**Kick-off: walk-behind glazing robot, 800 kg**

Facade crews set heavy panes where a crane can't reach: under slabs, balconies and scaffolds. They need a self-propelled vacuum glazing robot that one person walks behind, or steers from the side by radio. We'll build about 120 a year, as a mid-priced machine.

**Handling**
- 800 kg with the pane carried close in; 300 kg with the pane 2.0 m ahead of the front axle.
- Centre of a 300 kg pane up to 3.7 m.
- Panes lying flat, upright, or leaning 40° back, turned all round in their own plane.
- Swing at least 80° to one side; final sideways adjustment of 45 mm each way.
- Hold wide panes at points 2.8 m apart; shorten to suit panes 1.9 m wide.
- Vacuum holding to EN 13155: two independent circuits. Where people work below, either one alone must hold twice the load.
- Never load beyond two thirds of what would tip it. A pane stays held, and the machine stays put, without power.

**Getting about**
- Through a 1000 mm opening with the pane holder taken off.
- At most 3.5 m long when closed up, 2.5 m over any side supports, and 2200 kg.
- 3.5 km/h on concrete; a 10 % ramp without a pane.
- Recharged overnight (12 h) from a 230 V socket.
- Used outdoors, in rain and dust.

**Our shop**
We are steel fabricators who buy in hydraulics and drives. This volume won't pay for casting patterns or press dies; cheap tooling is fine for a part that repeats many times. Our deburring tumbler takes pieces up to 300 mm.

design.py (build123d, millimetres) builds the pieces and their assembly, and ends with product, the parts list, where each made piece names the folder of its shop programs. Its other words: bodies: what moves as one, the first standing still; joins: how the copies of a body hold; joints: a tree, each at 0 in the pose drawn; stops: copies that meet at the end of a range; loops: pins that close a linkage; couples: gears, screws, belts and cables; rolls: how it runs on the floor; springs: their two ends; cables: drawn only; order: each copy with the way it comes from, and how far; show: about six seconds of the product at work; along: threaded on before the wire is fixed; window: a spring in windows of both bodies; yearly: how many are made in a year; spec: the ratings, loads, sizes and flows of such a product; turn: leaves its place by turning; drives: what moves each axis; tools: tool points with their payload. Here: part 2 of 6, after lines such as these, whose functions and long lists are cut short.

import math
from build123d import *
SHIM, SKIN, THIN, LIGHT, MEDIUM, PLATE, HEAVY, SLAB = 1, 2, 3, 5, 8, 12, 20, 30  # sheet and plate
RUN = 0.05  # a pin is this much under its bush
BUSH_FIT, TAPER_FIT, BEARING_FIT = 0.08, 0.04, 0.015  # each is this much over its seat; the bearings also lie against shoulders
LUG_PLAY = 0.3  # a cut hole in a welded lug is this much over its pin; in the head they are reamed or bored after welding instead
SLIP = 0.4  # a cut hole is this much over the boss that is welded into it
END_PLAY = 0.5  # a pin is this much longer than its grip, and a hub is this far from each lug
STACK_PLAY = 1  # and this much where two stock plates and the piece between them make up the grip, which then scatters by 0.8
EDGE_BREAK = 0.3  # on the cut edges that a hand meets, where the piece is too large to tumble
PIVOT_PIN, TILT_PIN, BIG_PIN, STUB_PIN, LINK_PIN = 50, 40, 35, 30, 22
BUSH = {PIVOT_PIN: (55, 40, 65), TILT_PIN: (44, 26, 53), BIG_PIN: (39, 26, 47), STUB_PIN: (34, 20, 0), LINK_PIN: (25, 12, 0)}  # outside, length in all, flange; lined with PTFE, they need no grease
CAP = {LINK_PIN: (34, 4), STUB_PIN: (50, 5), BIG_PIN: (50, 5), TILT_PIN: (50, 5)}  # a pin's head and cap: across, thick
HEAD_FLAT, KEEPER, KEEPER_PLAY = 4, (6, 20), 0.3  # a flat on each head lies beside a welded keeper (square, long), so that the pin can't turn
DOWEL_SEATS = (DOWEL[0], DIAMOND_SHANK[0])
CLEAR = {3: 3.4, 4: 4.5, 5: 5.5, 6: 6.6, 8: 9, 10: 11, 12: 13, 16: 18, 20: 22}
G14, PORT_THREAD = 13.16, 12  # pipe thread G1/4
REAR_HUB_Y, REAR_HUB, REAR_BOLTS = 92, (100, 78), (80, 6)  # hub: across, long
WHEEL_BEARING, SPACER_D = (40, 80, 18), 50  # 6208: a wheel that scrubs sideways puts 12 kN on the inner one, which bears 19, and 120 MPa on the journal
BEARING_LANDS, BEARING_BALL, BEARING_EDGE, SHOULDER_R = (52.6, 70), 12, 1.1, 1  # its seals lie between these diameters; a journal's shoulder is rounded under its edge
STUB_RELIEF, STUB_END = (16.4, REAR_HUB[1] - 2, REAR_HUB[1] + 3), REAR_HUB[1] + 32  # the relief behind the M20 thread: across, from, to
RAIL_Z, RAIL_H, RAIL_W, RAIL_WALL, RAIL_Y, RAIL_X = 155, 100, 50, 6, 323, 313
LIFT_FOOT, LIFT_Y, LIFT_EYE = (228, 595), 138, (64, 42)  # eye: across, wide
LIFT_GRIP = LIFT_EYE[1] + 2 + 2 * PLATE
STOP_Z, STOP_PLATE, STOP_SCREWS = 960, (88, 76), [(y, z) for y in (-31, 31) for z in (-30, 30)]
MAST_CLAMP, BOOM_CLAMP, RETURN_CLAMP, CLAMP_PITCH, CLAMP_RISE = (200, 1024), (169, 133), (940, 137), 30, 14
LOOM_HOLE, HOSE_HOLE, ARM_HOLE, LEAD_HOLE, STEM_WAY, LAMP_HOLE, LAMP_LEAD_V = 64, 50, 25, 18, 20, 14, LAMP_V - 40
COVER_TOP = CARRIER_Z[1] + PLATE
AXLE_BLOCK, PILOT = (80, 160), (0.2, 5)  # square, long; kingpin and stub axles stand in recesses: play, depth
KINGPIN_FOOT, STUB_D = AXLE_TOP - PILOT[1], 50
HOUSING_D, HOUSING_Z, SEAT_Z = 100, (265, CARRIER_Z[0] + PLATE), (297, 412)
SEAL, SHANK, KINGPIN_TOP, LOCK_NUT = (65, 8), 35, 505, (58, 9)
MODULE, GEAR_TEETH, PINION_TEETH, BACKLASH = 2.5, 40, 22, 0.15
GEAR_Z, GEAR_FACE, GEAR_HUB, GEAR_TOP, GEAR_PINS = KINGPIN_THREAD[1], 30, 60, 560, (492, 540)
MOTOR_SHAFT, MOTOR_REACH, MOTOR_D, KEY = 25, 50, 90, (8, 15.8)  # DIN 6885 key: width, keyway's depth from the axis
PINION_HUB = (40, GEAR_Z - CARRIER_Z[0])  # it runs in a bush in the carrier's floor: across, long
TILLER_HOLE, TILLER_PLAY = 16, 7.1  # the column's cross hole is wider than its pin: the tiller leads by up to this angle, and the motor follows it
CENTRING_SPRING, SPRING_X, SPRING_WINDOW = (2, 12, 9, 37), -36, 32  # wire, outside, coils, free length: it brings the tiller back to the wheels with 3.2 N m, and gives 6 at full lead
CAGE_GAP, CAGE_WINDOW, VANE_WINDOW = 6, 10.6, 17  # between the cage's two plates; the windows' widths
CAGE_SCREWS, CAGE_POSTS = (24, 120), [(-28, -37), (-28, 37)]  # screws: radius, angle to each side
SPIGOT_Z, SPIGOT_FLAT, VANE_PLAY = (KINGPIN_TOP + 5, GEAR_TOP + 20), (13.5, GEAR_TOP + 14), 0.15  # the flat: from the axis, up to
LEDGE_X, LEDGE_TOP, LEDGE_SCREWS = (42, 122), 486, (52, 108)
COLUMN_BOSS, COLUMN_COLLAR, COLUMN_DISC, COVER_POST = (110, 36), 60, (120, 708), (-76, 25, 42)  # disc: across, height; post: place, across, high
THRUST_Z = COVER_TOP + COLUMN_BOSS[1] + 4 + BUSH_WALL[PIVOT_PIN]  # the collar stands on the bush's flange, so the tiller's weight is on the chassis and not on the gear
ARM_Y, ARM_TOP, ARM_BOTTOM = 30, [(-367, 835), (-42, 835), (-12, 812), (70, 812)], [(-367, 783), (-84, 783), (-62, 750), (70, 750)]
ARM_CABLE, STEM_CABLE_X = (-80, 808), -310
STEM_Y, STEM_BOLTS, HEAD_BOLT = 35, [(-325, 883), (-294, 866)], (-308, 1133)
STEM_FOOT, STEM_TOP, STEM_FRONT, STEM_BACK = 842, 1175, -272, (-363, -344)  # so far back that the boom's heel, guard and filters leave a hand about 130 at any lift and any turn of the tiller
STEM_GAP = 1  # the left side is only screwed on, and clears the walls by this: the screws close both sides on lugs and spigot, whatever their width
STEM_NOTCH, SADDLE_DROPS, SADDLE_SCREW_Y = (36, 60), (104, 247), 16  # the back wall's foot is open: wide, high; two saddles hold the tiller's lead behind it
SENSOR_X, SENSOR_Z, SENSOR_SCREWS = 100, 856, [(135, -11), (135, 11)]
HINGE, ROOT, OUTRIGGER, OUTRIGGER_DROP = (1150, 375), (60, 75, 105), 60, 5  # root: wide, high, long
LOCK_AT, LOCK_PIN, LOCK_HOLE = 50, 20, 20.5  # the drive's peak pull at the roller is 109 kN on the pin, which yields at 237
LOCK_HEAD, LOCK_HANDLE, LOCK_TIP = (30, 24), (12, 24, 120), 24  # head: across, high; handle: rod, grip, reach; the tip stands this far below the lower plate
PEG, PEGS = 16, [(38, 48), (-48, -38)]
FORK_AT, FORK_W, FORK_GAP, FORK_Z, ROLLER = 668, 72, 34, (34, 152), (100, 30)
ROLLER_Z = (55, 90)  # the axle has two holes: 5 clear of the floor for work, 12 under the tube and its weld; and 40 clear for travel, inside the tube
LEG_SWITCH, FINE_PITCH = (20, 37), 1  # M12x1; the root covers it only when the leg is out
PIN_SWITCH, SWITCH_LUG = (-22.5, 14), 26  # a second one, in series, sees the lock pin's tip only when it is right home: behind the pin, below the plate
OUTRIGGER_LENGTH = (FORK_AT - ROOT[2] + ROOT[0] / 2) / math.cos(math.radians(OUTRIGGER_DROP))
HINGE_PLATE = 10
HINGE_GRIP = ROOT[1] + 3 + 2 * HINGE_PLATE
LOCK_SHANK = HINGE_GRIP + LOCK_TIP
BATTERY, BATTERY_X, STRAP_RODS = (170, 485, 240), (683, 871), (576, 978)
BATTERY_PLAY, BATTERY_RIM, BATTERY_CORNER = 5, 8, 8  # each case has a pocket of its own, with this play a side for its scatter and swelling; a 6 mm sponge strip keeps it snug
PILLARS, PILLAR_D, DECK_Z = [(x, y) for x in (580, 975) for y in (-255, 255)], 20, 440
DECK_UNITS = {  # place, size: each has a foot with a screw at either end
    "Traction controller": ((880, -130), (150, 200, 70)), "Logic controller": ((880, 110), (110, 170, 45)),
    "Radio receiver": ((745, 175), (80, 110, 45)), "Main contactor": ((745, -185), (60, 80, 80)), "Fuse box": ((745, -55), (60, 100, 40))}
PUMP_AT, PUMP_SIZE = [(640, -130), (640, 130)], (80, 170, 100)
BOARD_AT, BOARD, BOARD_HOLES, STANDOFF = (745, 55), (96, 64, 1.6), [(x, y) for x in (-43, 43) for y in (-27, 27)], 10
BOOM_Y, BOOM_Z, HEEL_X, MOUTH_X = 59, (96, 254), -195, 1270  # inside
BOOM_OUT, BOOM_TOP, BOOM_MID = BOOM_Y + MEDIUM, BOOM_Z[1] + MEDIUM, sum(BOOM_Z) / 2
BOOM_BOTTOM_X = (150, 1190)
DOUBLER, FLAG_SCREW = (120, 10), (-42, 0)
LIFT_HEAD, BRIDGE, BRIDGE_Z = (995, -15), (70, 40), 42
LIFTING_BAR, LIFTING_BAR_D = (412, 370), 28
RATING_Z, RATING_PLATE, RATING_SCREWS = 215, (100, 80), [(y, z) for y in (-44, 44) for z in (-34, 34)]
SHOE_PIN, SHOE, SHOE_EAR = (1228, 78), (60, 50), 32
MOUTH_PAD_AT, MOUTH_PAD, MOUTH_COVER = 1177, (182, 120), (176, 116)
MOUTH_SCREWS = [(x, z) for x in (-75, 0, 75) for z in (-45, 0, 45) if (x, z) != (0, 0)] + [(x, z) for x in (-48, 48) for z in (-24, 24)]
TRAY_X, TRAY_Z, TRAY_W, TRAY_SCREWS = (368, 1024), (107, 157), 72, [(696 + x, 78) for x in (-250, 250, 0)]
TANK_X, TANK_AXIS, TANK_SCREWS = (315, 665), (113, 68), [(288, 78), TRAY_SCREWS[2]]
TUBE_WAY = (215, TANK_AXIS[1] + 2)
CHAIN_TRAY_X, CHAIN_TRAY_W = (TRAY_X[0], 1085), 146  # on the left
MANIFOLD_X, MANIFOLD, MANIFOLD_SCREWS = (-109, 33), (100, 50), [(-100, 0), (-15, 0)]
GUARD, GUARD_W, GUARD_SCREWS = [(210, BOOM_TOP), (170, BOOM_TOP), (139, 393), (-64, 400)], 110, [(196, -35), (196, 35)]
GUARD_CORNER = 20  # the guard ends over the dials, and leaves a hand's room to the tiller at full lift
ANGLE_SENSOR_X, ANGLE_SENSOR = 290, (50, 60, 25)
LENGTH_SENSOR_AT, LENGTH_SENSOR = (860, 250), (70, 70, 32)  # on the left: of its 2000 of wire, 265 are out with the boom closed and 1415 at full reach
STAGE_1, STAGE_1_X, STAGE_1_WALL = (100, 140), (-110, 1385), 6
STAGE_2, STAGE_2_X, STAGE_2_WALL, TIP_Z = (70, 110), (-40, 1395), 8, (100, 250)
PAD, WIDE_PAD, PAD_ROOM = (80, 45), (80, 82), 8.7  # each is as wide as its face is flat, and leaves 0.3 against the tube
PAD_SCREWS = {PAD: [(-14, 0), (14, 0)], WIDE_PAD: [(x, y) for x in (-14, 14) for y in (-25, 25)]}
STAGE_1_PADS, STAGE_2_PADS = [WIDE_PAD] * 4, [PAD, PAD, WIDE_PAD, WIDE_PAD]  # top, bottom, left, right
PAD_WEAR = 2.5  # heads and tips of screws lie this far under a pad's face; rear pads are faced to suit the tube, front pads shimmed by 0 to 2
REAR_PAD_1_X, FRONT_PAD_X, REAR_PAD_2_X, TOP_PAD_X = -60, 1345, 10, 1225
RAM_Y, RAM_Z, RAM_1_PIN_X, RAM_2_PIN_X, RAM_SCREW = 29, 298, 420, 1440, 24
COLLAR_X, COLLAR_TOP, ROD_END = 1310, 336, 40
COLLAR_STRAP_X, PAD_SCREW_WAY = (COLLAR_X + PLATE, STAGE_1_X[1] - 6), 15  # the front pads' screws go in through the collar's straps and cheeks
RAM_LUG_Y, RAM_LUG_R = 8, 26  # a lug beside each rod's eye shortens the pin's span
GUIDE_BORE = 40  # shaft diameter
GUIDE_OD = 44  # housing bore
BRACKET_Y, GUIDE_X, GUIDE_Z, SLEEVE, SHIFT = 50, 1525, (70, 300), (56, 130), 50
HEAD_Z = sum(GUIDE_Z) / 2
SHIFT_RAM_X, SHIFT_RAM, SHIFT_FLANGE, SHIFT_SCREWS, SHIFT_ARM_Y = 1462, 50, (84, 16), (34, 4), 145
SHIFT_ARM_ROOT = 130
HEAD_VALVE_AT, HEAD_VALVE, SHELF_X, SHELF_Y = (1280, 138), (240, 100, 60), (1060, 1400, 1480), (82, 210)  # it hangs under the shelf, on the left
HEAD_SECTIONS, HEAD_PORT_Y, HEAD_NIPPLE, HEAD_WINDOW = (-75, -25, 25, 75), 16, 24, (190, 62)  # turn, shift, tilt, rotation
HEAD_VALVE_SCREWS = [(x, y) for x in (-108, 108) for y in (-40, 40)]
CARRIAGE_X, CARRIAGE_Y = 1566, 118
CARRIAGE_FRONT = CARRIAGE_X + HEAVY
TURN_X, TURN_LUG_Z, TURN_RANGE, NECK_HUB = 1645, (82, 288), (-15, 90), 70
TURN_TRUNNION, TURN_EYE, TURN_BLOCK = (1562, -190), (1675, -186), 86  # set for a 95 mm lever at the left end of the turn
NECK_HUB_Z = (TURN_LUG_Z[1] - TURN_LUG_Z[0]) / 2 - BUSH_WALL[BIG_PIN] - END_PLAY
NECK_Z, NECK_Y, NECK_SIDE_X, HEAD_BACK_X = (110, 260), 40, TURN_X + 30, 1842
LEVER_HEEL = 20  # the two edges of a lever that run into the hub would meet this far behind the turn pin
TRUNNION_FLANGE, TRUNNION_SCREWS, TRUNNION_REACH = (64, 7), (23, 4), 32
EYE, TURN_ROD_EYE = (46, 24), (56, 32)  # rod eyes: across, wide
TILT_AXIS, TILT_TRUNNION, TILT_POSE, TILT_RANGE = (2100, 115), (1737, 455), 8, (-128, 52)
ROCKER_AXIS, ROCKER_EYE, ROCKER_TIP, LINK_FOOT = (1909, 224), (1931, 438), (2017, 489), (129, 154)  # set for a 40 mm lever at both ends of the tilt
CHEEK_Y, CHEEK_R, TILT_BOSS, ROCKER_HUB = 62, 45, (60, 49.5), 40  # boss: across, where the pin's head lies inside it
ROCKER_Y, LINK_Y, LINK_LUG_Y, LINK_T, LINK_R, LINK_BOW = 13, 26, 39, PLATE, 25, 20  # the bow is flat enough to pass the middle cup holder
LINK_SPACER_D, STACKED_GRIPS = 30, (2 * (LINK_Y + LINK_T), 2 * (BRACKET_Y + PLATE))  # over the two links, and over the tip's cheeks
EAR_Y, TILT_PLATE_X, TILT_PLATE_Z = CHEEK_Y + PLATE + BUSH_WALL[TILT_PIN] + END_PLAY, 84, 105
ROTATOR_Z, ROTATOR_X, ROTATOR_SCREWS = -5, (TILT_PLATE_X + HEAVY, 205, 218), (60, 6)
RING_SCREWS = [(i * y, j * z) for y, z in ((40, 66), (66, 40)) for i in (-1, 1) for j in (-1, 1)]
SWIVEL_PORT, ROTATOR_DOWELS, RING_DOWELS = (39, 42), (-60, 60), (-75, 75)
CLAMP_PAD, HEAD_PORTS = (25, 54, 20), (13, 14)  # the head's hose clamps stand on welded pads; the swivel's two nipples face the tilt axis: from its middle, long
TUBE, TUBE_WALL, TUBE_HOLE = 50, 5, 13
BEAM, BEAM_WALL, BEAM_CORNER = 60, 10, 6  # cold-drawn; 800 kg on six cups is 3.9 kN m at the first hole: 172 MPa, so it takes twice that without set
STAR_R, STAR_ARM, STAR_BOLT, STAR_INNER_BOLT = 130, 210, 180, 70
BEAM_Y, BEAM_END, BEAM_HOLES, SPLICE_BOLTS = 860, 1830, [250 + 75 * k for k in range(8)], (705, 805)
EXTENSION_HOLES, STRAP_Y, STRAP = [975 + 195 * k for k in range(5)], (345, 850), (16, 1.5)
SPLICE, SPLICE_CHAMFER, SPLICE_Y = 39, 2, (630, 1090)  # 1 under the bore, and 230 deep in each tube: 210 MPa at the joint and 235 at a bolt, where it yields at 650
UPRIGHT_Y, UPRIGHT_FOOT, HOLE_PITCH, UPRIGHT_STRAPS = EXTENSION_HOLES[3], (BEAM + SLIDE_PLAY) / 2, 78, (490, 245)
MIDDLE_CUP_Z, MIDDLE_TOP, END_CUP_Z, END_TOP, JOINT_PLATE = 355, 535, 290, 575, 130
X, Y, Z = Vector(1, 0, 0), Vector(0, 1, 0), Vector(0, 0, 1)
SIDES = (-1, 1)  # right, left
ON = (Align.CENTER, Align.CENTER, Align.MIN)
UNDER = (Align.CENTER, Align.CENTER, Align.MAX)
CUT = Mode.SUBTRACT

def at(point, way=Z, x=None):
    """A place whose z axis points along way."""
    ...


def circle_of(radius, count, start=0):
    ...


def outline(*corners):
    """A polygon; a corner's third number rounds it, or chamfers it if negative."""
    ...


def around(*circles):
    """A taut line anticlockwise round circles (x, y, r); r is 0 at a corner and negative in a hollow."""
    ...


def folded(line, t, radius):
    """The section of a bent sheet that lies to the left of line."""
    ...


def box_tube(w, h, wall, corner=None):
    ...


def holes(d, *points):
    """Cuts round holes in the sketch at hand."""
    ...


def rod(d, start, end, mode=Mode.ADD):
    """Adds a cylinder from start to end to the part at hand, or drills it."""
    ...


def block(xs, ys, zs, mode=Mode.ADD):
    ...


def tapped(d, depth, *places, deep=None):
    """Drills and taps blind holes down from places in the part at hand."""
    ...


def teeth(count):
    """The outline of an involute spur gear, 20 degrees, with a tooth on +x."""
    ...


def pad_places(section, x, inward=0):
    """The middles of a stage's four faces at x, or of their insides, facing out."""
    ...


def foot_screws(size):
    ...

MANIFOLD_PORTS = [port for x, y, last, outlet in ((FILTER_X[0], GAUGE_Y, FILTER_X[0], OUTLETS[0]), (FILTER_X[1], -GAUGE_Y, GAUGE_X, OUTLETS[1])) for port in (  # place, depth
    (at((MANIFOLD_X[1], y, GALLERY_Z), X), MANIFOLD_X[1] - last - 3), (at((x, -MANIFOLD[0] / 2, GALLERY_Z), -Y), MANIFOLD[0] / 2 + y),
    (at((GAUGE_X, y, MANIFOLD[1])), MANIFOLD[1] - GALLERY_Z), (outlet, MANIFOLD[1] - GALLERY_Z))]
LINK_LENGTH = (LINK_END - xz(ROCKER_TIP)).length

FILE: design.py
def make_stub_axle():
    """Drawn from the hub's inner face."""
    r, back, (neck, end, thread) = WHEEL_BEARING[0] / 2, AXLE_BLOCK[1] / 2 - PILOT[1] - REAR_HUB_Y, STUB_RELIEF
    with BuildPart() as stub:
        with BuildSketch(Plane.XZ):
            add(outline((0, back), (STUB_D / 2, back, -1), (STUB_D / 2, 0, -0.5), (r, 0, SHOULDER_R), (r, end, -0.5),
                        (neck / 2, end), (neck / 2, thread), (10, thread), (10, STUB_END, -1.5), (0, STUB_END)))
        revolve(axis=Axis.Z)
    return stub.part


def make_wheel_hub():
    (d, long), seat, wide = REAR_HUB, (WHEEL_BEARING[1] - BEARING_FIT) / 2, WHEEL_BEARING[2]
    with BuildPart() as hub:
        with BuildSketch(Plane.XZ):
            add(outline((seat, 0, -1), (d / 2, 0, -1), (d / 2, long, -2), (seat, long, -1), (seat, long - wide), (seat - 3, long - wide), (seat - 3, wide), (seat, wide)))
        revolve(axis=Axis.Z)
    return hub.part


def make_hub_flange():
    with BuildPart() as flange:
        with BuildSketch():
            Circle(REAR_BOLTS[0] + 18)
            holes(REAR_HUB[0] + SLIP, (0, 0))
            holes(12, *circle_of(*REAR_BOLTS, 30))
        extrude(amount=PLATE)
    return flange.part


def make_bearing_spacer():
    with BuildPart() as spacer:
        Cylinder(SPACER_D / 2, REAR_HUB[1] - 2 * WHEEL_BEARING[2], align=ON)
        Cylinder(WHEEL_BEARING[0] / 2 + 0.25, REAR_HUB[1], align=ON, mode=CUT)
    return spacer.part


def cage_screws():
    return [(p.X, p.Y) for side in SIDES for p in [(X * CAGE_SCREWS[0]).rotate(Axis.Z, side * CAGE_SCREWS[1])]]


def make_steering_gear():
    with BuildPart() as gear:
        extrude(Pos(0, 0, GEAR_Z) * teeth(GEAR_TEETH), amount=GEAR_FACE, dir=Z)
        rod(GEAR_HUB, (0, 0, GEAR_Z), (0, 0, GEAR_TOP))
        fillet(gear.edges().filter_by(GeomType.CIRCLE).filter_by(lambda e: abs(e.radius - GEAR_HUB / 2) < 0.01).sort_by(Axis.Z)[0], SHOULDER_R)
        rod(SHANK, (0, 0, GEAR_Z), (0, 0, GEAR_TOP), CUT)
        for z in GEAR_PINS:
            rod(12, (0, -GEAR_HUB, z), (0, GEAR_HUB, z), CUT)
        tapped(4, 9, *[Pos(x, y, GEAR_TOP) for x, y in cage_screws()])
    return gear.part


def make_spring_cage():
    """Two of these turn with the gear. Their windows are narrower than the spring, and hold it between them."""
    right, left = CAGE_POSTS
    with BuildPart() as cage:
        with BuildSketch():
            add(around((0, 0, SHANK / 2 + 7), (*left, 8), *[(SPRING_X - 8, way * (SPRING_WINDOW / 2 + 2), 6) for way in (1, -1)], (*right, 8)))
            holes(SHANK + 1, (0, 0))
            holes(CLEAR[4], *CAGE_POSTS)
            with Locations((SPRING_X, 0)):
                Rectangle(CAGE_WINDOW, SPRING_WINDOW, mode=CUT)
        extrude(amount=LIGHT)
        with Locations(*[(x, y, LIGHT) for x, y in cage_screws()]):
            CounterSinkHole(CLEAR[4] / 2, 4.7, LIGHT, 90)
    return cage.part


def make_tiller_vane():
    """It turns with the column's flat, inside the cage, and squeezes the spring whichever way the tiller leads."""
    with BuildPart() as vane:
        with BuildSketch():
            Circle(SHANK / 2 + VANE_PLAY)
            split(bisect_by=Plane.YZ.offset(-SPIGOT_FLAT[0] - VANE_PLAY))
        bore = extrude(amount=LIGHT / 2, both=True, mode=Mode.PRIVATE)
        with BuildSketch():
            add(around((0, 0, SHANK / 2 + 7), *[(SPRING_X - 8, way * (SPRING_WINDOW / 2 + 1), 6) for way in (1, -1)]))
            with Locations((SPRING_X, 0)):
                Rectangle(VANE_WINDOW, SPRING_WINDOW, mode=CUT)
        extrude(amount=LIGHT / 2, both=True)
        add(bore, mode=CUT)
    return vane.part


def make_centring_spring():
    wire, outside, *_ = CENTRING_SPRING
    return make_ring(outside - 2 * wire, outside, SPRING_WINDOW)


def make_steering_pinion():
    (hub, long), bore = PINION_HUB, MOTOR_SHAFT / 2
    with BuildPart() as pinion:
        with BuildSketch(Plane.XZ):
            add(outline((0, -long), ((hub - RUN) / 2, -long, -1), ((hub - RUN) / 2, 0), (0, 0)))
        revolve(axis=Axis.Z)
        extrude(teeth(PINION_TEETH), amount=GEAR_FACE, dir=Z)
        rod(2 * bore, -Z * long, Z * GEAR_FACE, CUT)
        block((0, KEY[1]), (-KEY[0] / 2, KEY[0] / 2), (-long, GEAR_FACE), CUT)
    return pinion.part


def make_motor_ledge():
    with BuildPart() as ledge:
        block(LEDGE_X, (-HEAVY / 2, HEAVY / 2), (HOUSING_Z[1], LEDGE_TOP))
        tapped(8, 18, *[Pos(x, 0, LEDGE_TOP) for x in LEDGE_SCREWS])
    return ledge.part


def make_steering_column():
    r, spigot, collar, (tip, shoulder), top = (PIVOT_PIN - RUN) / 2, (SHANK - RUN) / 2, COLUMN_COLLAR / 2, SPIGOT_Z, ARM_BOTTOM[-1][1]
    with BuildPart() as column:
        with BuildSketch(Plane.XZ):
            add(outline((0, tip), (spigot, tip, -1), (spigot, shoulder, SHOULDER_R), (r, shoulder, -1), (r, THRUST_Z), (collar, THRUST_Z, -0.5), (collar, top, -1), (0, top)))
        revolve(axis=Axis.Z)
        rod(TILLER_HOLE, (0, -SHANK, GEAR_PINS[1]), (0, SHANK, GEAR_PINS[1]), CUT)
        block((-SHANK, -SPIGOT_FLAT[0]), (-SHANK, SHANK), (tip, SPIGOT_FLAT[1]), CUT)
    return column.part


def make_column_disc():
    with BuildPart() as disc:
        with BuildSketch():
            Circle(COLUMN_DISC[0] / 2)
            holes(COLUMN_COLLAR + SLIP, (0, 0))
        extrude(amount=PLATE)
    return disc.part


def make_arm_side():
    with BuildPart() as side:
        with BuildSketch(Plane.XZ):
            add(outline(*[(*p, 6) for p in ARM_BOTTOM + ARM_TOP[::-1]]))
            holes(ARM_HOLE, ARM_CABLE)
        extrude(amount=LIGHT / 2, both=True)
    return side.part


def make_arm_top():
    with BuildPart() as top:
        line = [(ARM_BOTTOM[-1][0], ARM_BOTTOM[-1][1] + THIN), *ARM_TOP[::-1], (ARM_BOTTOM[0][0], ARM_BOTTOM[0][1] + THIN)]
        extrude(Plane.XZ * folded(line, THIN, THIN + 1), amount=ARM_Y - LIGHT, both=True)
        rod(STEM_WAY, (STEM_CABLE_X, 0, ARM_TOP[0][1] + 1), (STEM_CABLE_X, 0, ARM_TOP[0][1] - THIN - 1), CUT)
    return top.part


def make_arm_bottom():
    with BuildPart() as bottom:
        extrude(Plane.XZ * folded(ARM_BOTTOM, THIN, THIN + 1), amount=ARM_Y - LIGHT, both=True)
    return bottom.part


def make_stem_lug():
    with BuildPart() as lug:
        with BuildSketch(Plane.XZ):
            add(around((STEM_BACK[0] + 8, ARM_TOP[0][1], 0), (STEM_FRONT - 6, ARM_TOP[0][1], 0), (*STEM_BOLTS[1], 16), (*STEM_BOLTS[0], 22)))
            holes(8, *STEM_BOLTS)
        extrude(amount=MEDIUM / 2, both=True)
    return lug.part


def make_stem_side():
    with BuildPart() as side:
        with BuildSketch(Plane.XZ):
            add(outline((STEM_BACK[0], STEM_FOOT, 8), (STEM_FRONT, STEM_FOOT, 8), (STEM_FRONT, STEM_TOP), (STEM_BACK[1], STEM_TOP)))
            holes(CLEAR[8], *STEM_BOLTS, HEAD_BOLT)
        extrude(amount=LIGHT / 2, both=True)
    return side.part


def make_stem_wall():
    with BuildPart() as wall:
        block((-THIN / 2, THIN / 2), (-ARM_Y, ARM_Y - STEM_GAP), (STEM_FOOT + 10 - STEM_TOP, -0.5))
    return wall.part


def make_stem_back():
    wide, high = STEM_NOTCH
    with BuildPart() as back:
        add(make_stem_wall())
        with BuildSketch(Plane.YZ):
            with Locations((0, STEM_FOOT + 10 - STEM_TOP)):
                RectangleRounded(wide, 2 * high, 8)
            with Locations(*[(side * SADDLE_SCREW_Y, -drop) for drop in SADDLE_DROPS for side in SIDES]):
                Circle(CLEAR[4] / 2)
        extrude(amount=THIN, both=True, mode=CUT)
    return back.part


def make_sensor_bracket():
    with BuildPart() as bracket:
        line = [(SENSOR_SCREWS[0][0] + 14, COVER_TOP), (SENSOR_X, COVER_TOP), (SENSOR_X, SENSOR_Z), (-16, SENSOR_Z)]
        extrude(Plane.XZ * folded([(x, z) for x, z in line[::-1]], LIGHT, LIGHT + 2), amount=20, both=True)
        rod(12, (0, 0, SENSOR_Z), (0, 0, SENSOR_Z + LIGHT), CUT)
        for x, y in SENSOR_SCREWS:
            rod(CLEAR[6], (x, y, COVER_TOP), (x, y, COVER_TOP + LIGHT), CUT)
    return bracket.part


# ---------------------------------------------------------------- outriggers

def make_hinge_plate():
    wall = RAIL_Y - HINGE[1]
    with BuildPart() as plate:
        with BuildSketch():
            add(outline((-72, wall), (58, wall), (58, LOCK_AT + LOCK_PIN, 14), (-26, LOCK_AT + LOCK_PIN, 20), (-72, 24, 20)))
            holes(LINK_PIN + LUG_PLAY, (0, 0))
            holes(LOCK_HOLE, (0, LOCK_AT), (-LOCK_AT, 0))
            holes(12, LEG_SWITCH)
        extrude(amount=HINGE_PLATE / 2, both=True)
    return plate.part


def make_stop_peg():
    with BuildPart() as peg:
        Cylinder(PEG / 2, HINGE_GRIP - 2 * HINGE_PLATE)
    return peg.part


def make_outrigger_root():
    wide, high, long = ROOT
    with BuildPart() as root:
        block((-wide / 2, wide / 2), (-wide / 2, long - wide / 2), (-high / 2, high / 2))
        chamfer(root.edges(), EDGE_BREAK)
        Cylinder(LINK_PIN / 2, high, mode=CUT)
        rod(LOCK_HOLE, (0, LOCK_AT, -high), (0, LOCK_AT, high), CUT)
    return root.part


def make_outrigger_tube():
    """Drawn along its own axis, from the root; both ends are cut to stand upright."""
    drop = math.radians(OUTRIGGER_DROP)
    long, upright = OUTRIGGER_LENGTH, Vector(0, math.cos(drop), math.sin(drop))
    with BuildPart() as tube:
        extrude(Plane.XZ.offset(10) * box_tube(OUTRIGGER, OUTRIGGER, LIGHT), amount=long + 20, dir=Y)
        split(bisect_by=Plane(origin=(0, 0, 0), z_dir=upright))
        split(bisect_by=Plane(origin=(0, long, 0), z_dir=-upright))
    return tube.part


def make_fork_plate():
    half, low, high = FORK_W / 2, FORK_Z[0], FORK_Z[1] - LIGHT
    with BuildPart() as plate:
        with BuildSketch(Plane.XZ):
            add(outline((-half, low, 8), (half, low, 8), (half, high), (-half, high)))
            holes(12, *[(0, z) for z in ROLLER_Z])
        extrude(amount=-PLATE)
    return plate.part


def make_fork_hood():
    outer = PLATE + FORK_GAP + LIGHT
    with BuildPart() as hood:
        extrude(Plane.YZ * folded([(outer, FORK_Z[0] + 4), (outer, FORK_Z[1]), (0, FORK_Z[1])], LIGHT, LIGHT + 2), amount=30, both=True)
        for z in ROLLER_Z:
            rod(16.2, (0, PLATE, z), (0, outer, z), CUT)
    return hood.part


def make_roller():
    r, half = ROLLER[0] / 2, ROLLER[1] / 2
    with BuildPart() as roller:
        with BuildSketch(Plane.XZ):
            add(outline((8.1, -half - 1.5, -0.5), (16, -half - 1.5), (16, -half), (r, -half, 8), (r, half, 8), (16, half), (16, half + 1.5), (8.1, half + 1.5, -0.5)))
        revolve(axis=Axis.Z)
    return roller.part


def make_lock_pin():
    """Its head seats on the upper hinge plate at z = 0, and takes the handle."""
    r, (head, high) = LOCK_PIN / 2, LOCK_HEAD
    with BuildPart() as pin:
        with BuildSketch(Plane.XZ):
            add(outline((0, -LOCK_SHANK), (r, -LOCK_SHANK, -3), (r, 0), (head / 2, 0), (head / 2, high, -2), (0, high)))
        revolve(axis=Axis.Z)
        rod(10, (0, -head, high / 2), (0, head, high / 2), CUT)
    return pin.part


def make_switch_lug():
    """It hangs under the lower hinge plate at z = 0."""
    half = SWITCH_LUG / 2
    with BuildPart() as lug:
        with BuildSketch(Plane.YZ):
            add(around((half, 0, 0), (-half, 0, 0), (0, -PIN_SWITCH[1], half)))
            holes(12, (0, -PIN_SWITCH[1]))
        extrude(amount=LIGHT / 2, both=True)
    return lug.part


# ---------------------------------------------------------------- inside the body

def make_battery_frame():
    pitch, (wide, long) = BATTERY_X[1] - BATTERY_X[0], [size + 2 * BATTERY_PLAY for size in BATTERY[:2]]
    with BuildPart() as frame:
        with BuildSketch():
            RectangleRounded(pitch + wide + 2 * BATTERY_RIM, long + 2 * BATTERY_RIM, BATTERY_CORNER + BATTERY_PLAY + BATTERY_RIM)
            with GridLocations(pitch, 0, 2, 1):
                RectangleRounded(wide, long, BATTERY_CORNER + BATTERY_PLAY, mode=CUT)
        extrude(amount=MEDIUM)
    return frame.part


def make_battery_strap():
    with BuildPart() as strap:
        with BuildSketch():
            with Locations((sum(STRAP_RODS) / 2, 0)):
                SlotOverall(STRAP_RODS[1] - STRAP_RODS[0] + 40, 40)
            holes(CLEAR[12], *[(x, 0) for x in STRAP_RODS])
        extrude(amount=MEDIUM)
    return strap.part


def make_deck():
    (x0, y0), (x1, y1) = PILLARS[0], PILLARS[-1]
    with BuildPart() as deck:
        with BuildSketch():
            add(outline((x0 - 15, y0 - 15, 10), (x1 + 15, y0 - 15, 10), (x1 + 15, y1 + 15, 10), (x0 - 15, y1 + 15, 10)))
            holes(CLEAR[8], *PILLARS)
            for (x, y), size in [*DECK_UNITS.values(), *[(p, PUMP_SIZE) for p in PUMP_AT]]:
                holes(5, *[(x + dx, y + dy) for dx, dy in foot_screws(size)])
            holes(3, *[(BOARD_AT[0] + x, BOARD_AT[1] + y) for x, y in BOARD_HOLES])
        extrude(amount=LIGHT)
    return deck.part


def make_vacuum_board():
    with BuildPart() as board:
        with BuildSketch():
            Rectangle(*BOARD[:2])
            holes(3.2, *BOARD_HOLES)
        extrude(amount=BOARD[2])
    return board.part


def make_stop_plate():
    with BuildPart() as plate:
        with BuildSketch():
            RectangleRounded(*STOP_PLATE, 5)
            holes(22.3, (0, 0))
            holes(CLEAR[5], *STOP_SCREWS)
        extrude(amount=SKIN)
    return plate.part


# ---------------------------------------------------------------- boom

def make_boom_side():
    with BuildPart() as side:
        with BuildSketch(Plane.XZ):
            add(outline((HEEL_X, BOOM_TOP), (HEEL_X, 100), (-60, -60), (75, -66), (140, 52, 50), (900, 52, 60), (955, -20), (1035, -20), (1090, 84, 50),
                        (MOUTH_X, 84), (MOUTH_X, BOOM_TOP), (495, BOOM_TOP, 45), (455, 385), (369, 385), (310, BOOM_TOP, 45)))
            for centre, r in (((0, 0), 100), (LIFTING_BAR, 46), (SHOE_PIN, SHOE_EAR), (LIFT_HEAD, 41)):
                with Locations(centre):
                    Circle(r)
            holes(PIVOT_PIN + LUG_PLAY, (0, 0))
            holes(STUB_PIN + LUG_PLAY, SHOE_PIN)
            holes(LINK_PIN + LUG_PLAY, (RAM_1_PIN_X, RAM_Z))
            holes(CAP[BIG_PIN][0] + 2, LIFT_HEAD)  # the lift pins go in through here, from inside
            with Locations((LIFT_HEAD[0], BRIDGE_Z)):
                Rectangle(BRIDGE[0] + SLIP, BRIDGE[1] + SLIP, mode=CUT)
            holes(CLEAR[8], *[(MOUTH_PAD_AT + x, BOOM_MID + z) for x, z in MOUTH_SCREWS])
            holes(6, *TRAY_SCREWS, *TANK_SCREWS, BOOM_CLAMP, RETURN_CLAMP)
            holes(5, *[(LENGTH_SENSOR_AT[0] + along, LENGTH_SENSOR_AT[1]) for _, along in foot_screws(LENGTH_SENSOR)])
            holes(20, TUBE_WAY)
        extrude(amount=MEDIUM / 2, both=True)
    return side.part


def make_boom_top():
    with BuildPart() as top:
        with BuildSketch(Plane.XY.offset(BOOM_Z[1])):
            add(outline((HEEL_X + MEDIUM, -BOOM_Y), (MOUTH_X, -BOOM_Y), (MOUTH_X, BOOM_Y), (HEEL_X + MEDIUM, BOOM_Y)))
            holes(8, *MANIFOLD_SCREWS)
            holes(6, *GUARD_SCREWS)
            holes(5, *[(ANGLE_SENSOR_X + x, y) for x, y in foot_screws(ANGLE_SENSOR)])
        extrude(amount=MEDIUM)
        with Locations(*pad_holes([Pos(TOP_PAD_X, 0, BOOM_TOP)], [WIDE_PAD])):
            CounterSinkHole(CLEAR[6] / 2, 6.9, MEDIUM, 90)
    return top.part


def make_boom_bottom():
    with BuildPart() as bottom:
        block(BOOM_BOTTOM_X, (-BOOM_Y, BOOM_Y), (BOOM_Z[0] - MEDIUM, BOOM_Z[0]))
    return bottom.part


def make_boom_heel():
    with BuildPart() as heel:
        block((HEEL_X, HEEL_X + MEDIUM), (-BOOM_Y, BOOM_Y), (100, BOOM_TOP))
        for y, z in RATING_SCREWS:
            rod(4, (HEEL_X, y, RATING_Z + z), (HEEL_X + MEDIUM, y, RATING_Z + z), CUT)
    return heel.part

def make_pivot_doubler():
    with BuildPart() as doubler:
        with BuildSketch(Plane.XZ):
            Circle(DOUBLER[0] / 2)
            holes(PIVOT_PIN + LUG_PLAY, (0, 0))
            holes(8, FLAG_SCREW, (-FLAG_SCREW[0], 0))
        extrude(amount=DOUBLER[1] / 2, both=True)
    return doubler.part


def make_pivot_pin():
    r, half = (PIVOT_PIN - RUN) / 2, BOOM_OUT + DOUBLER[1]
    with BuildPart() as pin:
        with BuildSketch(Plane.XZ):
            add(outline((0, -half), (r, -half, -1.5), (r, half, -1.5), (0, half)))
        revolve(axis=Axis.Z)
        tapped(16, 26, *[at(Z * (side * half), Z * side) for side in SIDES])
    return pin.part


def make_pivot_flag():
    with BuildPart() as flag:
        with BuildSketch(Plane.XZ):
            add(around((0, 0, 32), (*FLAG_SCREW, 14)))
            holes(CLEAR[16], (0, 0))
            holes(CLEAR[8], FLAG_SCREW)
        extrude(amount=MEDIUM / 2, both=True)
    return flag.part


def make_lifting_bar():
    with BuildPart() as bar:
        Cylinder(LIFTING_BAR_D / 2, 2 * BOOM_Y)
    return bar.part


def make_first_ram_lug():
    with BuildPart() as lug:
        with BuildSketch(Plane.XZ):
            add(around((RAM_1_PIN_X - 80, BOOM_TOP, 0), (RAM_1_PIN_X + 60, BOOM_TOP, 0), (RAM_1_PIN_X, RAM_Z, RAM_LUG_R)))
            holes(LINK_PIN + LUG_PLAY, (RAM_1_PIN_X, RAM_Z))
        extrude(amount=PLATE / 2, both=True)
    return lug.part


def make_lift_bridge():
    with BuildPart() as bridge:
        Box(BRIDGE[0], 2 * LIFT_Y + LIFT_GRIP, BRIDGE[1])
        chamfer(bridge.edges(), EDGE_BREAK)
    return bridge.part


def make_lift_ear():
    top, (x, z) = BRIDGE_Z - BRIDGE[1] / 2, LIFT_HEAD
    with BuildPart() as ear:
        with BuildSketch(Plane.XZ):
            add(around((x - BRIDGE[0] / 2, top, 0), (x, z, LIFT_EYE[0] / 2), (x + BRIDGE[0] / 2, top, 0)))
            holes(BIG_PIN + LUG_PLAY, LIFT_HEAD)
        extrude(amount=PLATE / 2, both=True)
    return ear.part


def open_tray(ends, wide):
    """Drawn about its middle screw, against the boom's side at y = 0."""
    middle = TRAY_SCREWS[2][0]
    with BuildPart() as tray:
        section = folded([(0, TRAY_SCREWS[0][1] - 12), (0, TRAY_Z[0] + SKIN), (wide - SKIN, TRAY_Z[0] + SKIN), (wide - SKIN, TRAY_Z[1])][::-1], SKIN, SKIN)
        extrude(Plane.YZ.offset(ends[0] - middle) * section, amount=ends[1] - ends[0], dir=X)
        for x, z in TRAY_SCREWS:
            rod(CLEAR[6], (x - middle, -1, z), (x - middle, SKIN + 1, z), CUT)
    return tray.part


def make_hose_tray():
    return open_tray(TRAY_X, TRAY_W)


def make_chain_tray():
    return open_tray(CHAIN_TRAY_X, CHAIN_TRAY_W)


def make_vacuum_manifold():
    """Two separate galleries: each joins a filter's port, a gauge, a release valve and the outlet to its reservoir."""
    half, high = MANIFOLD[0] / 2, MANIFOLD[1]
    with BuildPart() as manifold:
        block(MANIFOLD_X, (-half, half), (0, high))
        for place, deep in MANIFOLD_PORTS:
            tapped(G14, PORT_THREAD, place, deep=deep)
        for x, y in MANIFOLD_SCREWS:
            rod(CLEAR[8], (x, y, 0), (x, y, high), CUT)
    return manifold.part


def make_gauge_guard():
    with BuildPart() as guard:
        extrude(Plane.XZ * folded(GUARD[::-1], THIN, THIN + 1), amount=GUARD_W / 2, both=True)
        fillet([edge for edge in guard.faces().sort_by(Axis.X)[0].edges() if edge.length < GUARD_W / 2], GUARD_CORNER)
        for x, y in GUARD_SCREWS:
            rod(CLEAR[6], (x, y, BOOM_TOP), (x, y, BOOM_TOP + THIN), CUT)
    return guard.part


# ---------------------------------------------------------------- telescope

def pad_holes(places, sizes):
    return [place * Pos(x, y, 0) for place, size in zip(places, sizes) for x, y in PAD_SCREWS[size]]


def make_first_stage():
    with BuildPart() as stage:
        extrude(Plane.YZ.offset(STAGE_1_X[0]) * Pos(0, BOOM_MID) * box_tube(*STAGE_1, STAGE_1_WALL), amount=STAGE_1_X[1] - STAGE_1_X[0])
        with Locations(*pad_holes(pad_places(STAGE_1, REAR_PAD_1_X), STAGE_1_PADS)):
            Cylinder(3, STAGE_1_WALL, align=UNDER, mode=CUT)
        with Locations(*pad_holes(pad_places(STAGE_1, FRONT_PAD_X), STAGE_2_PADS)):
            CounterSinkHole(CLEAR[6] / 2, 6.9, STAGE_1_WALL, 90)
    return stage.part


def make_second_stage():
    with BuildPart() as stage:
        extrude(Plane.YZ.offset(STAGE_2_X[0]) * Pos(0, BOOM_MID) * box_tube(*STAGE_2, STAGE_2_WALL), amount=STAGE_2_X[1] - STAGE_2_X[0])
        with Locations(*pad_holes(pad_places(STAGE_2, REAR_PAD_2_X), STAGE_2_PADS)):
            Cylinder(3, STAGE_2_WALL, align=UNDER, mode=CUT)
    return stage.part


def sunk_pad(size):
    with BuildPart() as pad:
        Box(*size, PAD_ROOM, align=ON)
        with Locations(*[(x, y, PAD_ROOM) for x, y in PAD_SCREWS[size]]):
            CounterSinkHole(CLEAR[6] / 2, 6.72 + PAD_WEAR, PAD_ROOM, 90)
    return pad.part


def holed_sheet(size, thick, d, points):
    """A tapped pad or its shim, below z = 0."""
    with BuildPart() as sheet:
        with BuildSketch():
            Rectangle(*size)
            holes(d, *points)
        extrude(amount=-thick)
    return sheet.part


def make_rear_pad():
    return sunk_pad(PAD)


def make_wide_rear_pad():
    return sunk_pad(WIDE_PAD)


def make_front_pad():
    return holed_sheet(PAD, PAD_ROOM - SHIM, 6, PAD_SCREWS[PAD])


def make_wide_front_pad():
    return holed_sheet(WIDE_PAD, PAD_ROOM - SHIM, 6, PAD_SCREWS[WIDE_PAD])


def make_mouth_pad():
    return holed_sheet(MOUTH_PAD, PAD_ROOM - SHIM, 8, MOUTH_SCREWS)


def make_front_shim():
    return holed_sheet(PAD, SHIM, CLEAR[6], PAD_SCREWS[PAD])


def make_wide_front_shim():
    return holed_sheet(WIDE_PAD, SHIM, CLEAR[6], PAD_SCREWS[WIDE_PAD])


def make_mouth_shim():
    return holed_sheet(MOUTH_PAD, SHIM, CLEAR[8], MOUTH_SCREWS)


def make_mouth_cover():
    with BuildPart() as cover:
        with BuildSketch():
            RectangleRounded(*MOUTH_COVER, 6)
            holes(CLEAR[8], *MOUTH_SCREWS)
        extrude(amount=SKIN)
    return cover.part


def make_mouth_shoe():
    top = BOOM_Z[0] + PAD_ROOM - SHOE_PIN[1]
    with BuildPart() as shoe:
        block((-SHOE[0] / 2, SHOE[0] / 2), (-BOOM_Y + 0.5, BOOM_Y - 0.5), (top - SHOE[1], top))
        rod(STUB_PIN, (0, -BOOM_Y, 0), (0, BOOM_Y, 0), CUT)
    return shoe.part


def make_collar_plate():
    half, low = BRACKET_Y + PLATE, BOOM_MID + STAGE_1[1] / 2
    with BuildPart() as collar:
        with BuildSketch(Plane.YZ.offset(COLLAR_X)):
            add(outline((-half, low), (half, low), (half, COLLAR_TOP, 8), (-half, COLLAR_TOP, 8)))
            holes(29, (RAM_Y, RAM_Z))
            holes(CLEAR[10], *[(side * RAM_Y, RAM_Z + way * RAM_SCREW) for side in SIDES for way in SIDES])
        extrude(amount=PLATE)
    return collar.part


def make_collar_cheek():
    rear, front, step = COLLAR_X, STAGE_1_X[1], BOOM_MID + STAGE_1[1] / 2
    with BuildPart() as cheek:
        with BuildSketch(Plane.XZ):
            add(outline((rear, 80, 18), (front, 80, 18), (front, 215, 30), (rear + 54, 260, 30), (rear + 54, COLLAR_TOP - 5, 18),
                        (rear + PLATE, COLLAR_TOP - 5), (rear + PLATE, step), (rear, step)))
            holes(PAD_SCREW_WAY, (rear + 32, 305), (rear + 32, 98), *[(FRONT_PAD_X + x, BOOM_MID + z) for x, z in PAD_SCREWS[WIDE_PAD]])
        extrude(amount=PLATE / 2, both=True)
    return cheek.part


def make_collar_strap():
    """Two of these close the collar over and under the front pads. Each is welded all round to the tube, and then to the cheeks."""
    (rear, front), (rear_screw, front_screw) = (x - FRONT_PAD_X for x in COLLAR_STRAP_X), PAD_SCREWS[PAD]
    with BuildPart() as strap:
        with BuildSketch():
            with Locations(((rear + front) / 2, 0)):
                Rectangle(front - rear, 2 * BRACKET_Y)
            with Locations((rear, 0)):
                SlotCenterToCenter(2 * (rear_screw[0] - rear), PAD_SCREW_WAY, mode=CUT)
            holes(PAD_SCREW_WAY, front_screw)
        extrude(amount=PLATE)
    return strap.part


def make_tip_plate():
    with BuildPart() as plate:
        block((STAGE_2_X[1], STAGE_2_X[1] + HEAVY), (-BRACKET_Y, BRACKET_Y), TIP_Z)
    return plate.part


def make_tip_cheek():
    with BuildPart() as cheek:
        with BuildSketch(Plane.XZ):
            add(around((STAGE_2_X[1], 98, 0), (GUIDE_X, GUIDE_Z[0], 36), (GUIDE_X + 186, HEAD_Z, -165), (GUIDE_X, GUIDE_Z[1], COLLAR_TOP - GUIDE_Z[1]), (STAGE_2_X[1], COLLAR_TOP, 0)))
            holes(SLEEVE[0] + SLIP, *[(GUIDE_X, z) for z in GUIDE_Z])
            holes(SHIFT_RAM + SLIP, (SHIFT_RAM_X, HEAD_Z))
            holes(8, *[(SHIFT_RAM_X + x, HEAD_Z + z) for x, z in circle_of(*SHIFT_SCREWS, 45)])
            holes(LINK_PIN + LUG_PLAY, (RAM_2_PIN_X, RAM_Z))
        extrude(amount=PLATE / 2, both=True)
    return cheek.part


def make_second_ram_lug():
    back, front = STAGE_2_X[1], RAM_2_PIN_X + RAM_LUG_R
    with BuildPart() as lug:
        with BuildSketch(Plane.XZ):
            add(outline((back, TIP_Z[1]), (back + HEAVY, TIP_Z[1]), (front, RAM_Z - RAM_LUG_R, 20), (front, COLLAR_TOP), (back, COLLAR_TOP)))
            holes(LINK_PIN + LUG_PLAY, (RAM_2_PIN_X, RAM_Z))
        extrude(amount=PLATE / 2, both=True)
    return lug.part


def make_valve_shelf():
    (tail, back, front), (inner, outer), half = SHELF_X, SHELF_Y, BRACKET_Y + PLATE - 3
    with BuildPart() as shelf:
        with BuildSketch(Plane.XY.offset(COLLAR_TOP)):
            add(outline((back, -half, 5), (front, -half, 5), (front, inner, 20), (back + 10, outer, 20), (tail, outer, 10), (tail, inner, 10), (back, inner, 15)))
            with Locations(HEAD_VALVE_AT):
                RectangleRounded(*HEAD_WINDOW, 12, mode=CUT)
            holes(CLEAR[8], *[(HEAD_VALVE_AT[0] + x, HEAD_VALVE_AT[1] + y) for x, y in HEAD_VALVE_SCREWS])
        extrude(amount=MEDIUM)
    return shelf.part


def make_guide_sleeve():
    bore, r, half = GUIDE_OD / 2, SLEEVE[0] / 2, SLEEVE[1] / 2
    with BuildPart() as sleeve:
        with BuildSketch(Plane.XZ):
            add(outline((bore, -half, -1), (r, -half, -1), (r, half, -1), (bore, half, -1)))
        revolve(axis=Axis.Z)
    return sleeve.part


# ---------------------------------------------------------------- carriage and head

def make_guide_rod():
    half = CARRIAGE_Y + PLATE
    with BuildPart() as guide:
        Cylinder((GUIDE_BORE - RUN) / 2, 2 * half)
        tapped(10, 20, *[at(Z * (side * half), Z * side) for side in SIDES])
    return guide.part


def make_carriage_plate():
    right, left, low, high, gap = -CARRIAGE_Y - PLATE, SHIFT_ARM_Y + SLAB, GUIDE_Z[0] - 32, GUIDE_Z[1] + 32, TURN_BLOCK / 2 + END_PLAY
    with BuildPart() as plate:
        with BuildSketch(Plane.YZ.offset(CARRIAGE_X)):
            add(outline((right, low), (-right, low), (left, HEAD_Z - SHIFT_ARM_ROOT / 2), (left, HEAD_Z + SHIFT_ARM_ROOT / 2), (-right, high), (right, high),
                        (right, HEAD_Z + gap), (-112, HEAD_Z + gap, 4), (-112, HEAD_Z - gap, 4), (right, HEAD_Z - gap)))
        extrude(amount=HEAVY)
    return plate.part


def make_guide_lug():
    with BuildPart() as lug:
        with BuildSketch(Plane.XZ):
            add(around((CARRIAGE_X - GUIDE_X, -32, 0), (CARRIAGE_X - GUIDE_X, 32, 0), (0, 0, 31)))
            holes(GUIDE_BORE + LUG_PLAY, (0, 0))
        extrude(amount=PLATE / 2, both=True)
    return lug.part


def make_shift_arm():
    with BuildPart() as arm:
        with BuildSketch(Plane.XZ):
            add(around((CARRIAGE_X, HEAD_Z - SHIFT_ARM_ROOT / 2, 0), (CARRIAGE_X, HEAD_Z + SHIFT_ARM_ROOT / 2, 0), (SHIFT_RAM_X, HEAD_Z, 24)))
            holes(CLEAR[12], (SHIFT_RAM_X, HEAD_Z))
        extrude(amount=-SLAB)
    return arm.part


def make_turn_lug():
    with BuildPart() as lug:
        with BuildSketch():
            add(around((CARRIAGE_FRONT, -CARRIAGE_Y - 6, 0), (TURN_X, 0, 44), (CARRIAGE_FRONT, CARRIAGE_Y + 6, 0)))
            holes(BIG_PIN, (TURN_X, 0))
        extrude(amount=PLATE)
    return lug.part


def make_turn_rib():
    with BuildPart() as rib:
        with BuildSketch(Plane.XZ):
            add(outline((0, 0), (68, 0), (68, 8), (42, 30), (0, 30)))
        extrude(amount=MEDIUM / 2, both=True)
    return rib.part


def make_trunnion_plate():
    """It hooks round the carriage's edge, and is welded along its front."""
    (x, y), edge = TURN_TRUNNION, -CARRIAGE_Y - PLATE
    with BuildPart() as plate:
        with BuildSketch():
            add(around((x, y, 35), (CARRIAGE_FRONT + 40, edge - 10, 15), (CARRIAGE_FRONT + 8, 20, 0), (CARRIAGE_FRONT, 20, 0), (CARRIAGE_FRONT, edge, 0), (x - 25, edge, 0)))
            holes(STUB_PIN, TURN_TRUNNION)
            holes(6, *[(x + dx, y + dy) for dx, dy in circle_of(*TRUNNION_SCREWS, 45)])
        extrude(amount=PLATE)
    return plate.part


def make_trunnion_pin():
    r, (flange, thick) = (STUB_PIN - RUN) / 2, TRUNNION_FLANGE
    with BuildPart() as pin:
        with BuildSketch(Plane.XZ):
            add(outline((0, -TRUNNION_REACH), (r, -TRUNNION_REACH, -1), (r, 0), (flange / 2, 0), (flange / 2, thick, -1), (0, thick)))
        revolve(axis=Axis.Z)
        with Locations(*circle_of(*TRUNNION_SCREWS, 45)):
            Cylinder(CLEAR[6] / 2, thick, align=ON, mode=CUT)
    return pin.part


def make_neck_hub():
    bore, half = BUSH[BIG_PIN][0] / 2, NECK_HUB_Z
    with BuildPart() as hub:
        with BuildSketch(Plane.XZ):
            add(outline((bore, -half, -2), (NECK_HUB / 2, -half, -1), (NECK_HUB / 2, half, -1), (bore, half, -2)))
        revolve(axis=Axis.Z)
    return hub.part


def make_neck_plate():
    with BuildPart() as plate:
        with BuildSketch():
            add(around((HEAD_BACK_X, -52, 0), (HEAD_BACK_X, 52, 0), (TURN_X, 0, 48)))
            holes(NECK_HUB + SLIP, (TURN_X, 0))
        extrude(amount=PLATE)
    return plate.part


def make_neck_side():
    with BuildPart() as side:
        block((NECK_SIDE_X, HEAD_BACK_X), (-PLATE / 2, PLATE / 2), (NECK_Z[0] + PLATE, NECK_Z[1] - PLATE))
    return side.part


def make_turn_lever():
    """It reaches round the neck's side to the hub, which takes the cylinder's pull."""
    with BuildPart() as lever:
        with BuildSketch():
            add(around((*TURN_EYE, TURN_ROD_EYE[0] / 2), (HEAD_BACK_X, -CHEEK_Y - PLATE, 0), (HEAD_BACK_X, -NECK_Y, 0), (NECK_SIDE_X, -NECK_Y, 0), (TURN_X - LEVER_HEEL, 0, 0)))
            holes(NECK_HUB + SLIP, (TURN_X, 0))
            holes(STUB_PIN, TURN_EYE)
        extrude(amount=PLATE)
    return lever.part


def make_head_back():
    half = [(CHEEK_Y + PLATE, TILT_AXIS[1] - CHEEK_R), (CHEEK_Y + PLATE, NECK_Z[1] + 4), (NECK_Y - PLATE, NECK_Z[1] + 4), (NECK_Y - PLATE, ROCKER_AXIS[1] + 12, 4)]
    with BuildPart() as back:  # the rocker leans into the notch
        with BuildSketch(Plane.YZ.offset(HEAD_BACK_X)):
            add(outline(*half, *[(-y, *rest) for y, *rest in half[::-1]]))
        extrude(amount=HEAVY)
    return back.part


def make_head_cheek():
    back = HEAD_BACK_X + HEAVY
    with BuildPart() as cheek:
        with BuildSketch(Plane.XZ):
            add(around((back, TILT_AXIS[1] - CHEEK_R, 0), (*TILT_AXIS, CHEEK_R), (*TILT_TRUNNION, CHEEK_R), (back, 282, 0)))
            holes(TILT_BOSS[0] + SLIP, TILT_AXIS)
            holes(STUB_PIN, TILT_TRUNNION)
            holes(6, *[(TILT_TRUNNION[0] + x, TILT_TRUNNION[1] + z) for x, z in circle_of(*TRUNNION_SCREWS, 45)])
            holes(LINK_PIN, ROCKER_AXIS)
        extrude(amount=PLATE / 2, both=True)
    return cheek.part


def make_tilt_boss():
    """Drawn from its outer face."""
    bore, r, deep = BUSH[TILT_PIN][0] / 2, TILT_BOSS[0] / 2, TILT_BOSS[1] + END_PLAY - CHEEK_Y - PLATE
    with BuildPart() as boss:
        with BuildSketch(Plane.XZ):
            add(outline((bore, deep, -1), (r, deep, -1), (r, 0, -1), (bore, 0, -2)))
        revolve(axis=Axis.Z)
    return boss.part


def make_rocker_plate():
    (x0, z0), (x1, z1), (x2, z2) = ROCKER_AXIS, ROCKER_EYE, ROCKER_TIP
    with BuildPart() as rocker:
        with BuildSketch(Plane.XZ):
            add(around((x0, z0, 29), (x2, z2, LINK_R), (x1, z1, LINK_R)))
            holes(ROCKER_HUB + SLIP, ROCKER_AXIS)
            holes(LINK_PIN, ROCKER_EYE)
            holes(BUSH[LINK_PIN][0], ROCKER_TIP)
            holes(26, ((x0 + x1 + x2) / 3, (z0 + z1 + z2) / 3 - 5))
        extrude(amount=PLATE / 2, both=True)
    return rocker.part


def make_rocker_hub():
    bore, half = BUSH[LINK_PIN][0] / 2, CHEEK_Y - 0.5
    with BuildPart() as hub:
        with BuildSketch(Plane.XZ):
            add(outline((bore, -half, -0.5), (ROCKER_HUB / 2, -half, -1), (ROCKER_HUB / 2, half, -1), (bore, half, -0.5)))
        revolve(axis=Axis.Z)
    return hub.part


def link_bow(share):
    """A point on the curved link's middle line."""
    return Edge.make_three_point_arc((0, 0), (LINK_LENGTH / 2, LINK_BOW), (LINK_LENGTH, 0)) @ share


def make_tilt_link():
    with BuildPart() as link:
        with BuildSketch(Plane.XZ):
            SlotArc(Edge.make_three_point_arc(*map(link_bow, (0, 0.5, 1))), 2 * LINK_R)
            holes(LINK_PIN, link_bow(0))
            holes(BUSH[LINK_PIN][0], link_bow(1))
            holes(21, *map(link_bow, (0.28, 0.5)))
        extrude(amount=LINK_T / 2, both=True)
    return link.part


def make_link_spacer():
    with BuildPart() as spacer:
        Cylinder(LINK_SPACER_D / 2, 2 * LINK_Y)
    return spacer.part


def make_tilt_plate():
    half = [(CHEEK_Y - 2, -TILT_PLATE_Z), (CHEEK_Y - 2, -52, 4), (EAR_Y, -52, 4), (EAR_Y, -TILT_PLATE_Z + 10), (EAR_Y + PLATE, -TILT_PLATE_Z + 10), (EAR_Y + PLATE, TILT_PLATE_Z)]
    with BuildPart() as plate:  # the cheeks swing into the two notches
        with BuildSketch(Plane.YZ.offset(TILT_PLATE_X)):
            add(outline(*half, *[(-y, *rest) for y, *rest in half[::-1]]))
            holes(62, (0, ROTATOR_Z))
            holes(CLEAR[10], *[(y, ROTATOR_Z + z) for y, z in circle_of(*ROTATOR_SCREWS, 30)])
            for d, y in zip(DOWEL_SEATS, ROTATOR_DOWELS):
                holes(d, (y, ROTATOR_Z))
        extrude(amount=HEAVY)
    return plate.part


def make_tilt_ear():
    with BuildPart() as ear:
        with BuildSketch(Plane.XZ):
            add(around((TILT_PLATE_X, -TILT_PLATE_Z + 10, 0), (TILT_PLATE_X, TILT_PLATE_Z, 0), (0, 0, 40)))
            holes(STUB_PIN, (0, 0))
            holes(24, (54, -28))
        extrude(amount=PLATE / 2, both=True)
    return ear.part


def make_link_lug():
    with BuildPart() as lug:
        with BuildSketch(Plane.XZ):
            add(around((TILT_PLATE_X, 38, 0), (TILT_PLATE_X, TILT_PLATE_Z, 0), (ROTATOR_X[0] + 10, TILT_PLATE_Z, 0), (*LINK_FOOT, LINK_R + 2), (TILT_PLATE_X - 32, TILT_PLATE_Z, 0), (TILT_PLATE_X - 20, 50, 0)))
            holes(LINK_PIN, LINK_FOOT)
        extrude(amount=PLATE / 2, both=True)
    return lug.part


def pin_length(grip):
    return grip + (STACK_PLAY if grip in STACKED_GRIPS else END_PLAY)


def make_pin(d, grip):
    """A headed pin: the head stands on z = 0, and a cap is screwed to the other end."""
    r, (head, thick), end = (d - RUN) / 2, CAP[d], -pin_length(grip)
    with BuildPart() as pin:
        with BuildSketch(Plane.XZ):
            add(outline((0, end), (r, end, -1), (r, 0), (head / 2, 0), (head / 2, thick, -1), (0, thick)))
        revolve(axis=Axis.Z)
        tapped(10, 19, at(Z * end, -Z))
        block((head / 2 - HEAD_FLAT, head), (-head, head), (0, thick), CUT)
    return pin.part


def make_pin_keeper():
    with BuildPart() as keeper:
        block((0, KEEPER[0]), (-KEEPER[1] / 2, KEEPER[1] / 2), (0, KEEPER[0]))
    return keeper.part


def make_clamp_pad():
    with BuildPart() as pad:
        Box(*CLAMP_PAD, align=ON)
        tapped(6, 10, Pos(0, 0, CLAMP_PAD[2]))
    return pad.part


TILT_PIN_END = TILT_BOSS[1] - EAR_Y - PLATE + END_PLAY


def make_tilt_pin():
    """Its cap draws the shoulder tight against the ear, while a spanner holds the head's two flats."""
    r, spigot, (head, thick), shoulder = (TILT_PIN - RUN) / 2, (STUB_PIN - RUN) / 2, CAP[TILT_PIN], TILT_BOSS[1] - EAR_Y
    with BuildPart() as pin:
        with BuildSketch(Plane.XZ):
            add(outline((0, TILT_PIN_END), (spigot, TILT_PIN_END, -1), (spigot, shoulder), (r, shoulder, -0.5), (r, 0), (head / 2, 0), (head / 2, thick, -1), (0, thick)))
        revolve(axis=Axis.Z)
        tapped(16, 25, at(Z * TILT_PIN_END, -Z))
        for way in SIDES:
            block(sorted((way * (head / 2 - HEAD_FLAT), way * head)), (-head, head), (0, thick), CUT)
    return pin.part


def make_tilt_cap():
    with BuildPart() as cap:
        with BuildSketch():
            Circle(CAP[TILT_PIN][0] / 2)
            holes(CLEAR[16], (0, 0))
        extrude(amount=MEDIUM)
    return cap.part


def make_cap(d):
    with BuildPart() as cap:
        with BuildSketch():
            Circle(CAP[d][0] / 2)
            holes(CLEAR[10], (0, 0))
        extrude(amount=CAP[d][1])
    return cap.part


def make_small_cap():
    return make_cap(LINK_PIN)


def make_large_cap():
    return make_cap(BIG_PIN)


# ---------------------------------------------------------------- cup frame

def star():
    with BuildSketch() as plate:
        Circle(STAR_R)
        RectangleRounded(2 * STAR_ARM, TUBE + 14, 12)
        RectangleRounded(TUBE + 14, 2 * STAR_ARM, 12)
        fillet([v for v in plate.vertices() if abs(math.hypot(v.X, v.Y) - STAR_R) < 0.01 and abs(v.X * v.Y) > 1], 25)
        holes(CLEAR[12], *circle_of(STAR_BOLT, 4))
    return plate.sketch


def make_rear_star():
    with BuildPart() as plate:
        with BuildSketch(Plane.YZ):
            add(star())
            holes(12, *circle_of(STAR_INNER_BOLT, 2, 90))
            holes(CLEAR[10], *RING_SCREWS)
            for d, y in zip(DOWEL_SEATS, RING_DOWELS):
                holes(d, (y, 0))
            holes(24, *[(i * SWIVEL_PORT[0], j * SWIVEL_PORT[1]) for i in SIDES for j in SIDES])
        extrude(amount=PLATE)
    return plate.part


def make_front_star():
    with BuildPart() as plate:
        with BuildSketch(Plane.YZ):
            add(star())
            holes(CLEAR[12], *circle_of(STAR_INNER_BOLT, 2, 90))
        extrude(amount=PLATE)
    return plate.part


def frame_tube(size, wall, start, end, row, side_row=(), corner=None):
    """Square tube along z, drilled through along x and along y."""
    with BuildPart() as tube:
        extrude(Pos(0, 0, start) * box_tube(size, size, wall, corner), amount=end - start)
        for way, places in ((X, row), (Y, side_row)):
            for z in places:
                rod(TUBE_HOLE, Z * z - way * size, Z * z + way * size, CUT)
    return tube.part


def make_beam():
    both = lambda row: [side * z for z in row for side in SIDES]
    return frame_tube(BEAM, BEAM_WALL, -BEAM_Y, BEAM_Y, both([STAR_BOLT, *BEAM_HOLES]), both(SPLICE_BOLTS), BEAM_CORNER)


def make_beam_extension():
    return frame_tube(BEAM, BEAM_WALL, BEAM_Y + 1, BEAM_END, EXTENSION_HOLES, corner=BEAM_CORNER)


def make_beam_splice():
    """It is pinned through the extension's first hole and slides into the beam. Each tube holds it at the mouth and at its tip: nothing is welded, and the bolts only keep it in."""
    with BuildPart() as splice:
        with BuildSketch(Plane.XY.offset(SPLICE_Y[0])) as section:
            Rectangle(SPLICE, SPLICE)
            chamfer(section.vertices(), SPLICE_CHAMFER)
        extrude(amount=SPLICE_Y[1] - SPLICE_Y[0])
        for z in SPLICE_BOLTS:
            rod(TUBE_HOLE, (0, -SPLICE, z), (0, SPLICE, z), CUT)
        rod(TUBE_HOLE, (-SPLICE, 0, EXTENSION_HOLES[0]), (SPLICE, 0, EXTENSION_HOLES[0]), CUT)
    return splice.part


def make_middle_upright():
    return frame_tube(TUBE, TUBE_WALL, UPRIGHT_FOOT, MIDDLE_TOP, [STAR_INNER_BOLT, STAR_BOLT, *[MIDDLE_CUP_Z + k * HOLE_PITCH for k in range(-1, 3)]])


def make_end_upright():
    return frame_tube(TUBE, TUBE_WALL, UPRIGHT_FOOT, END_TOP, [END_CUP_Z + k * HOLE_PITCH for k in range(-2, 4)])
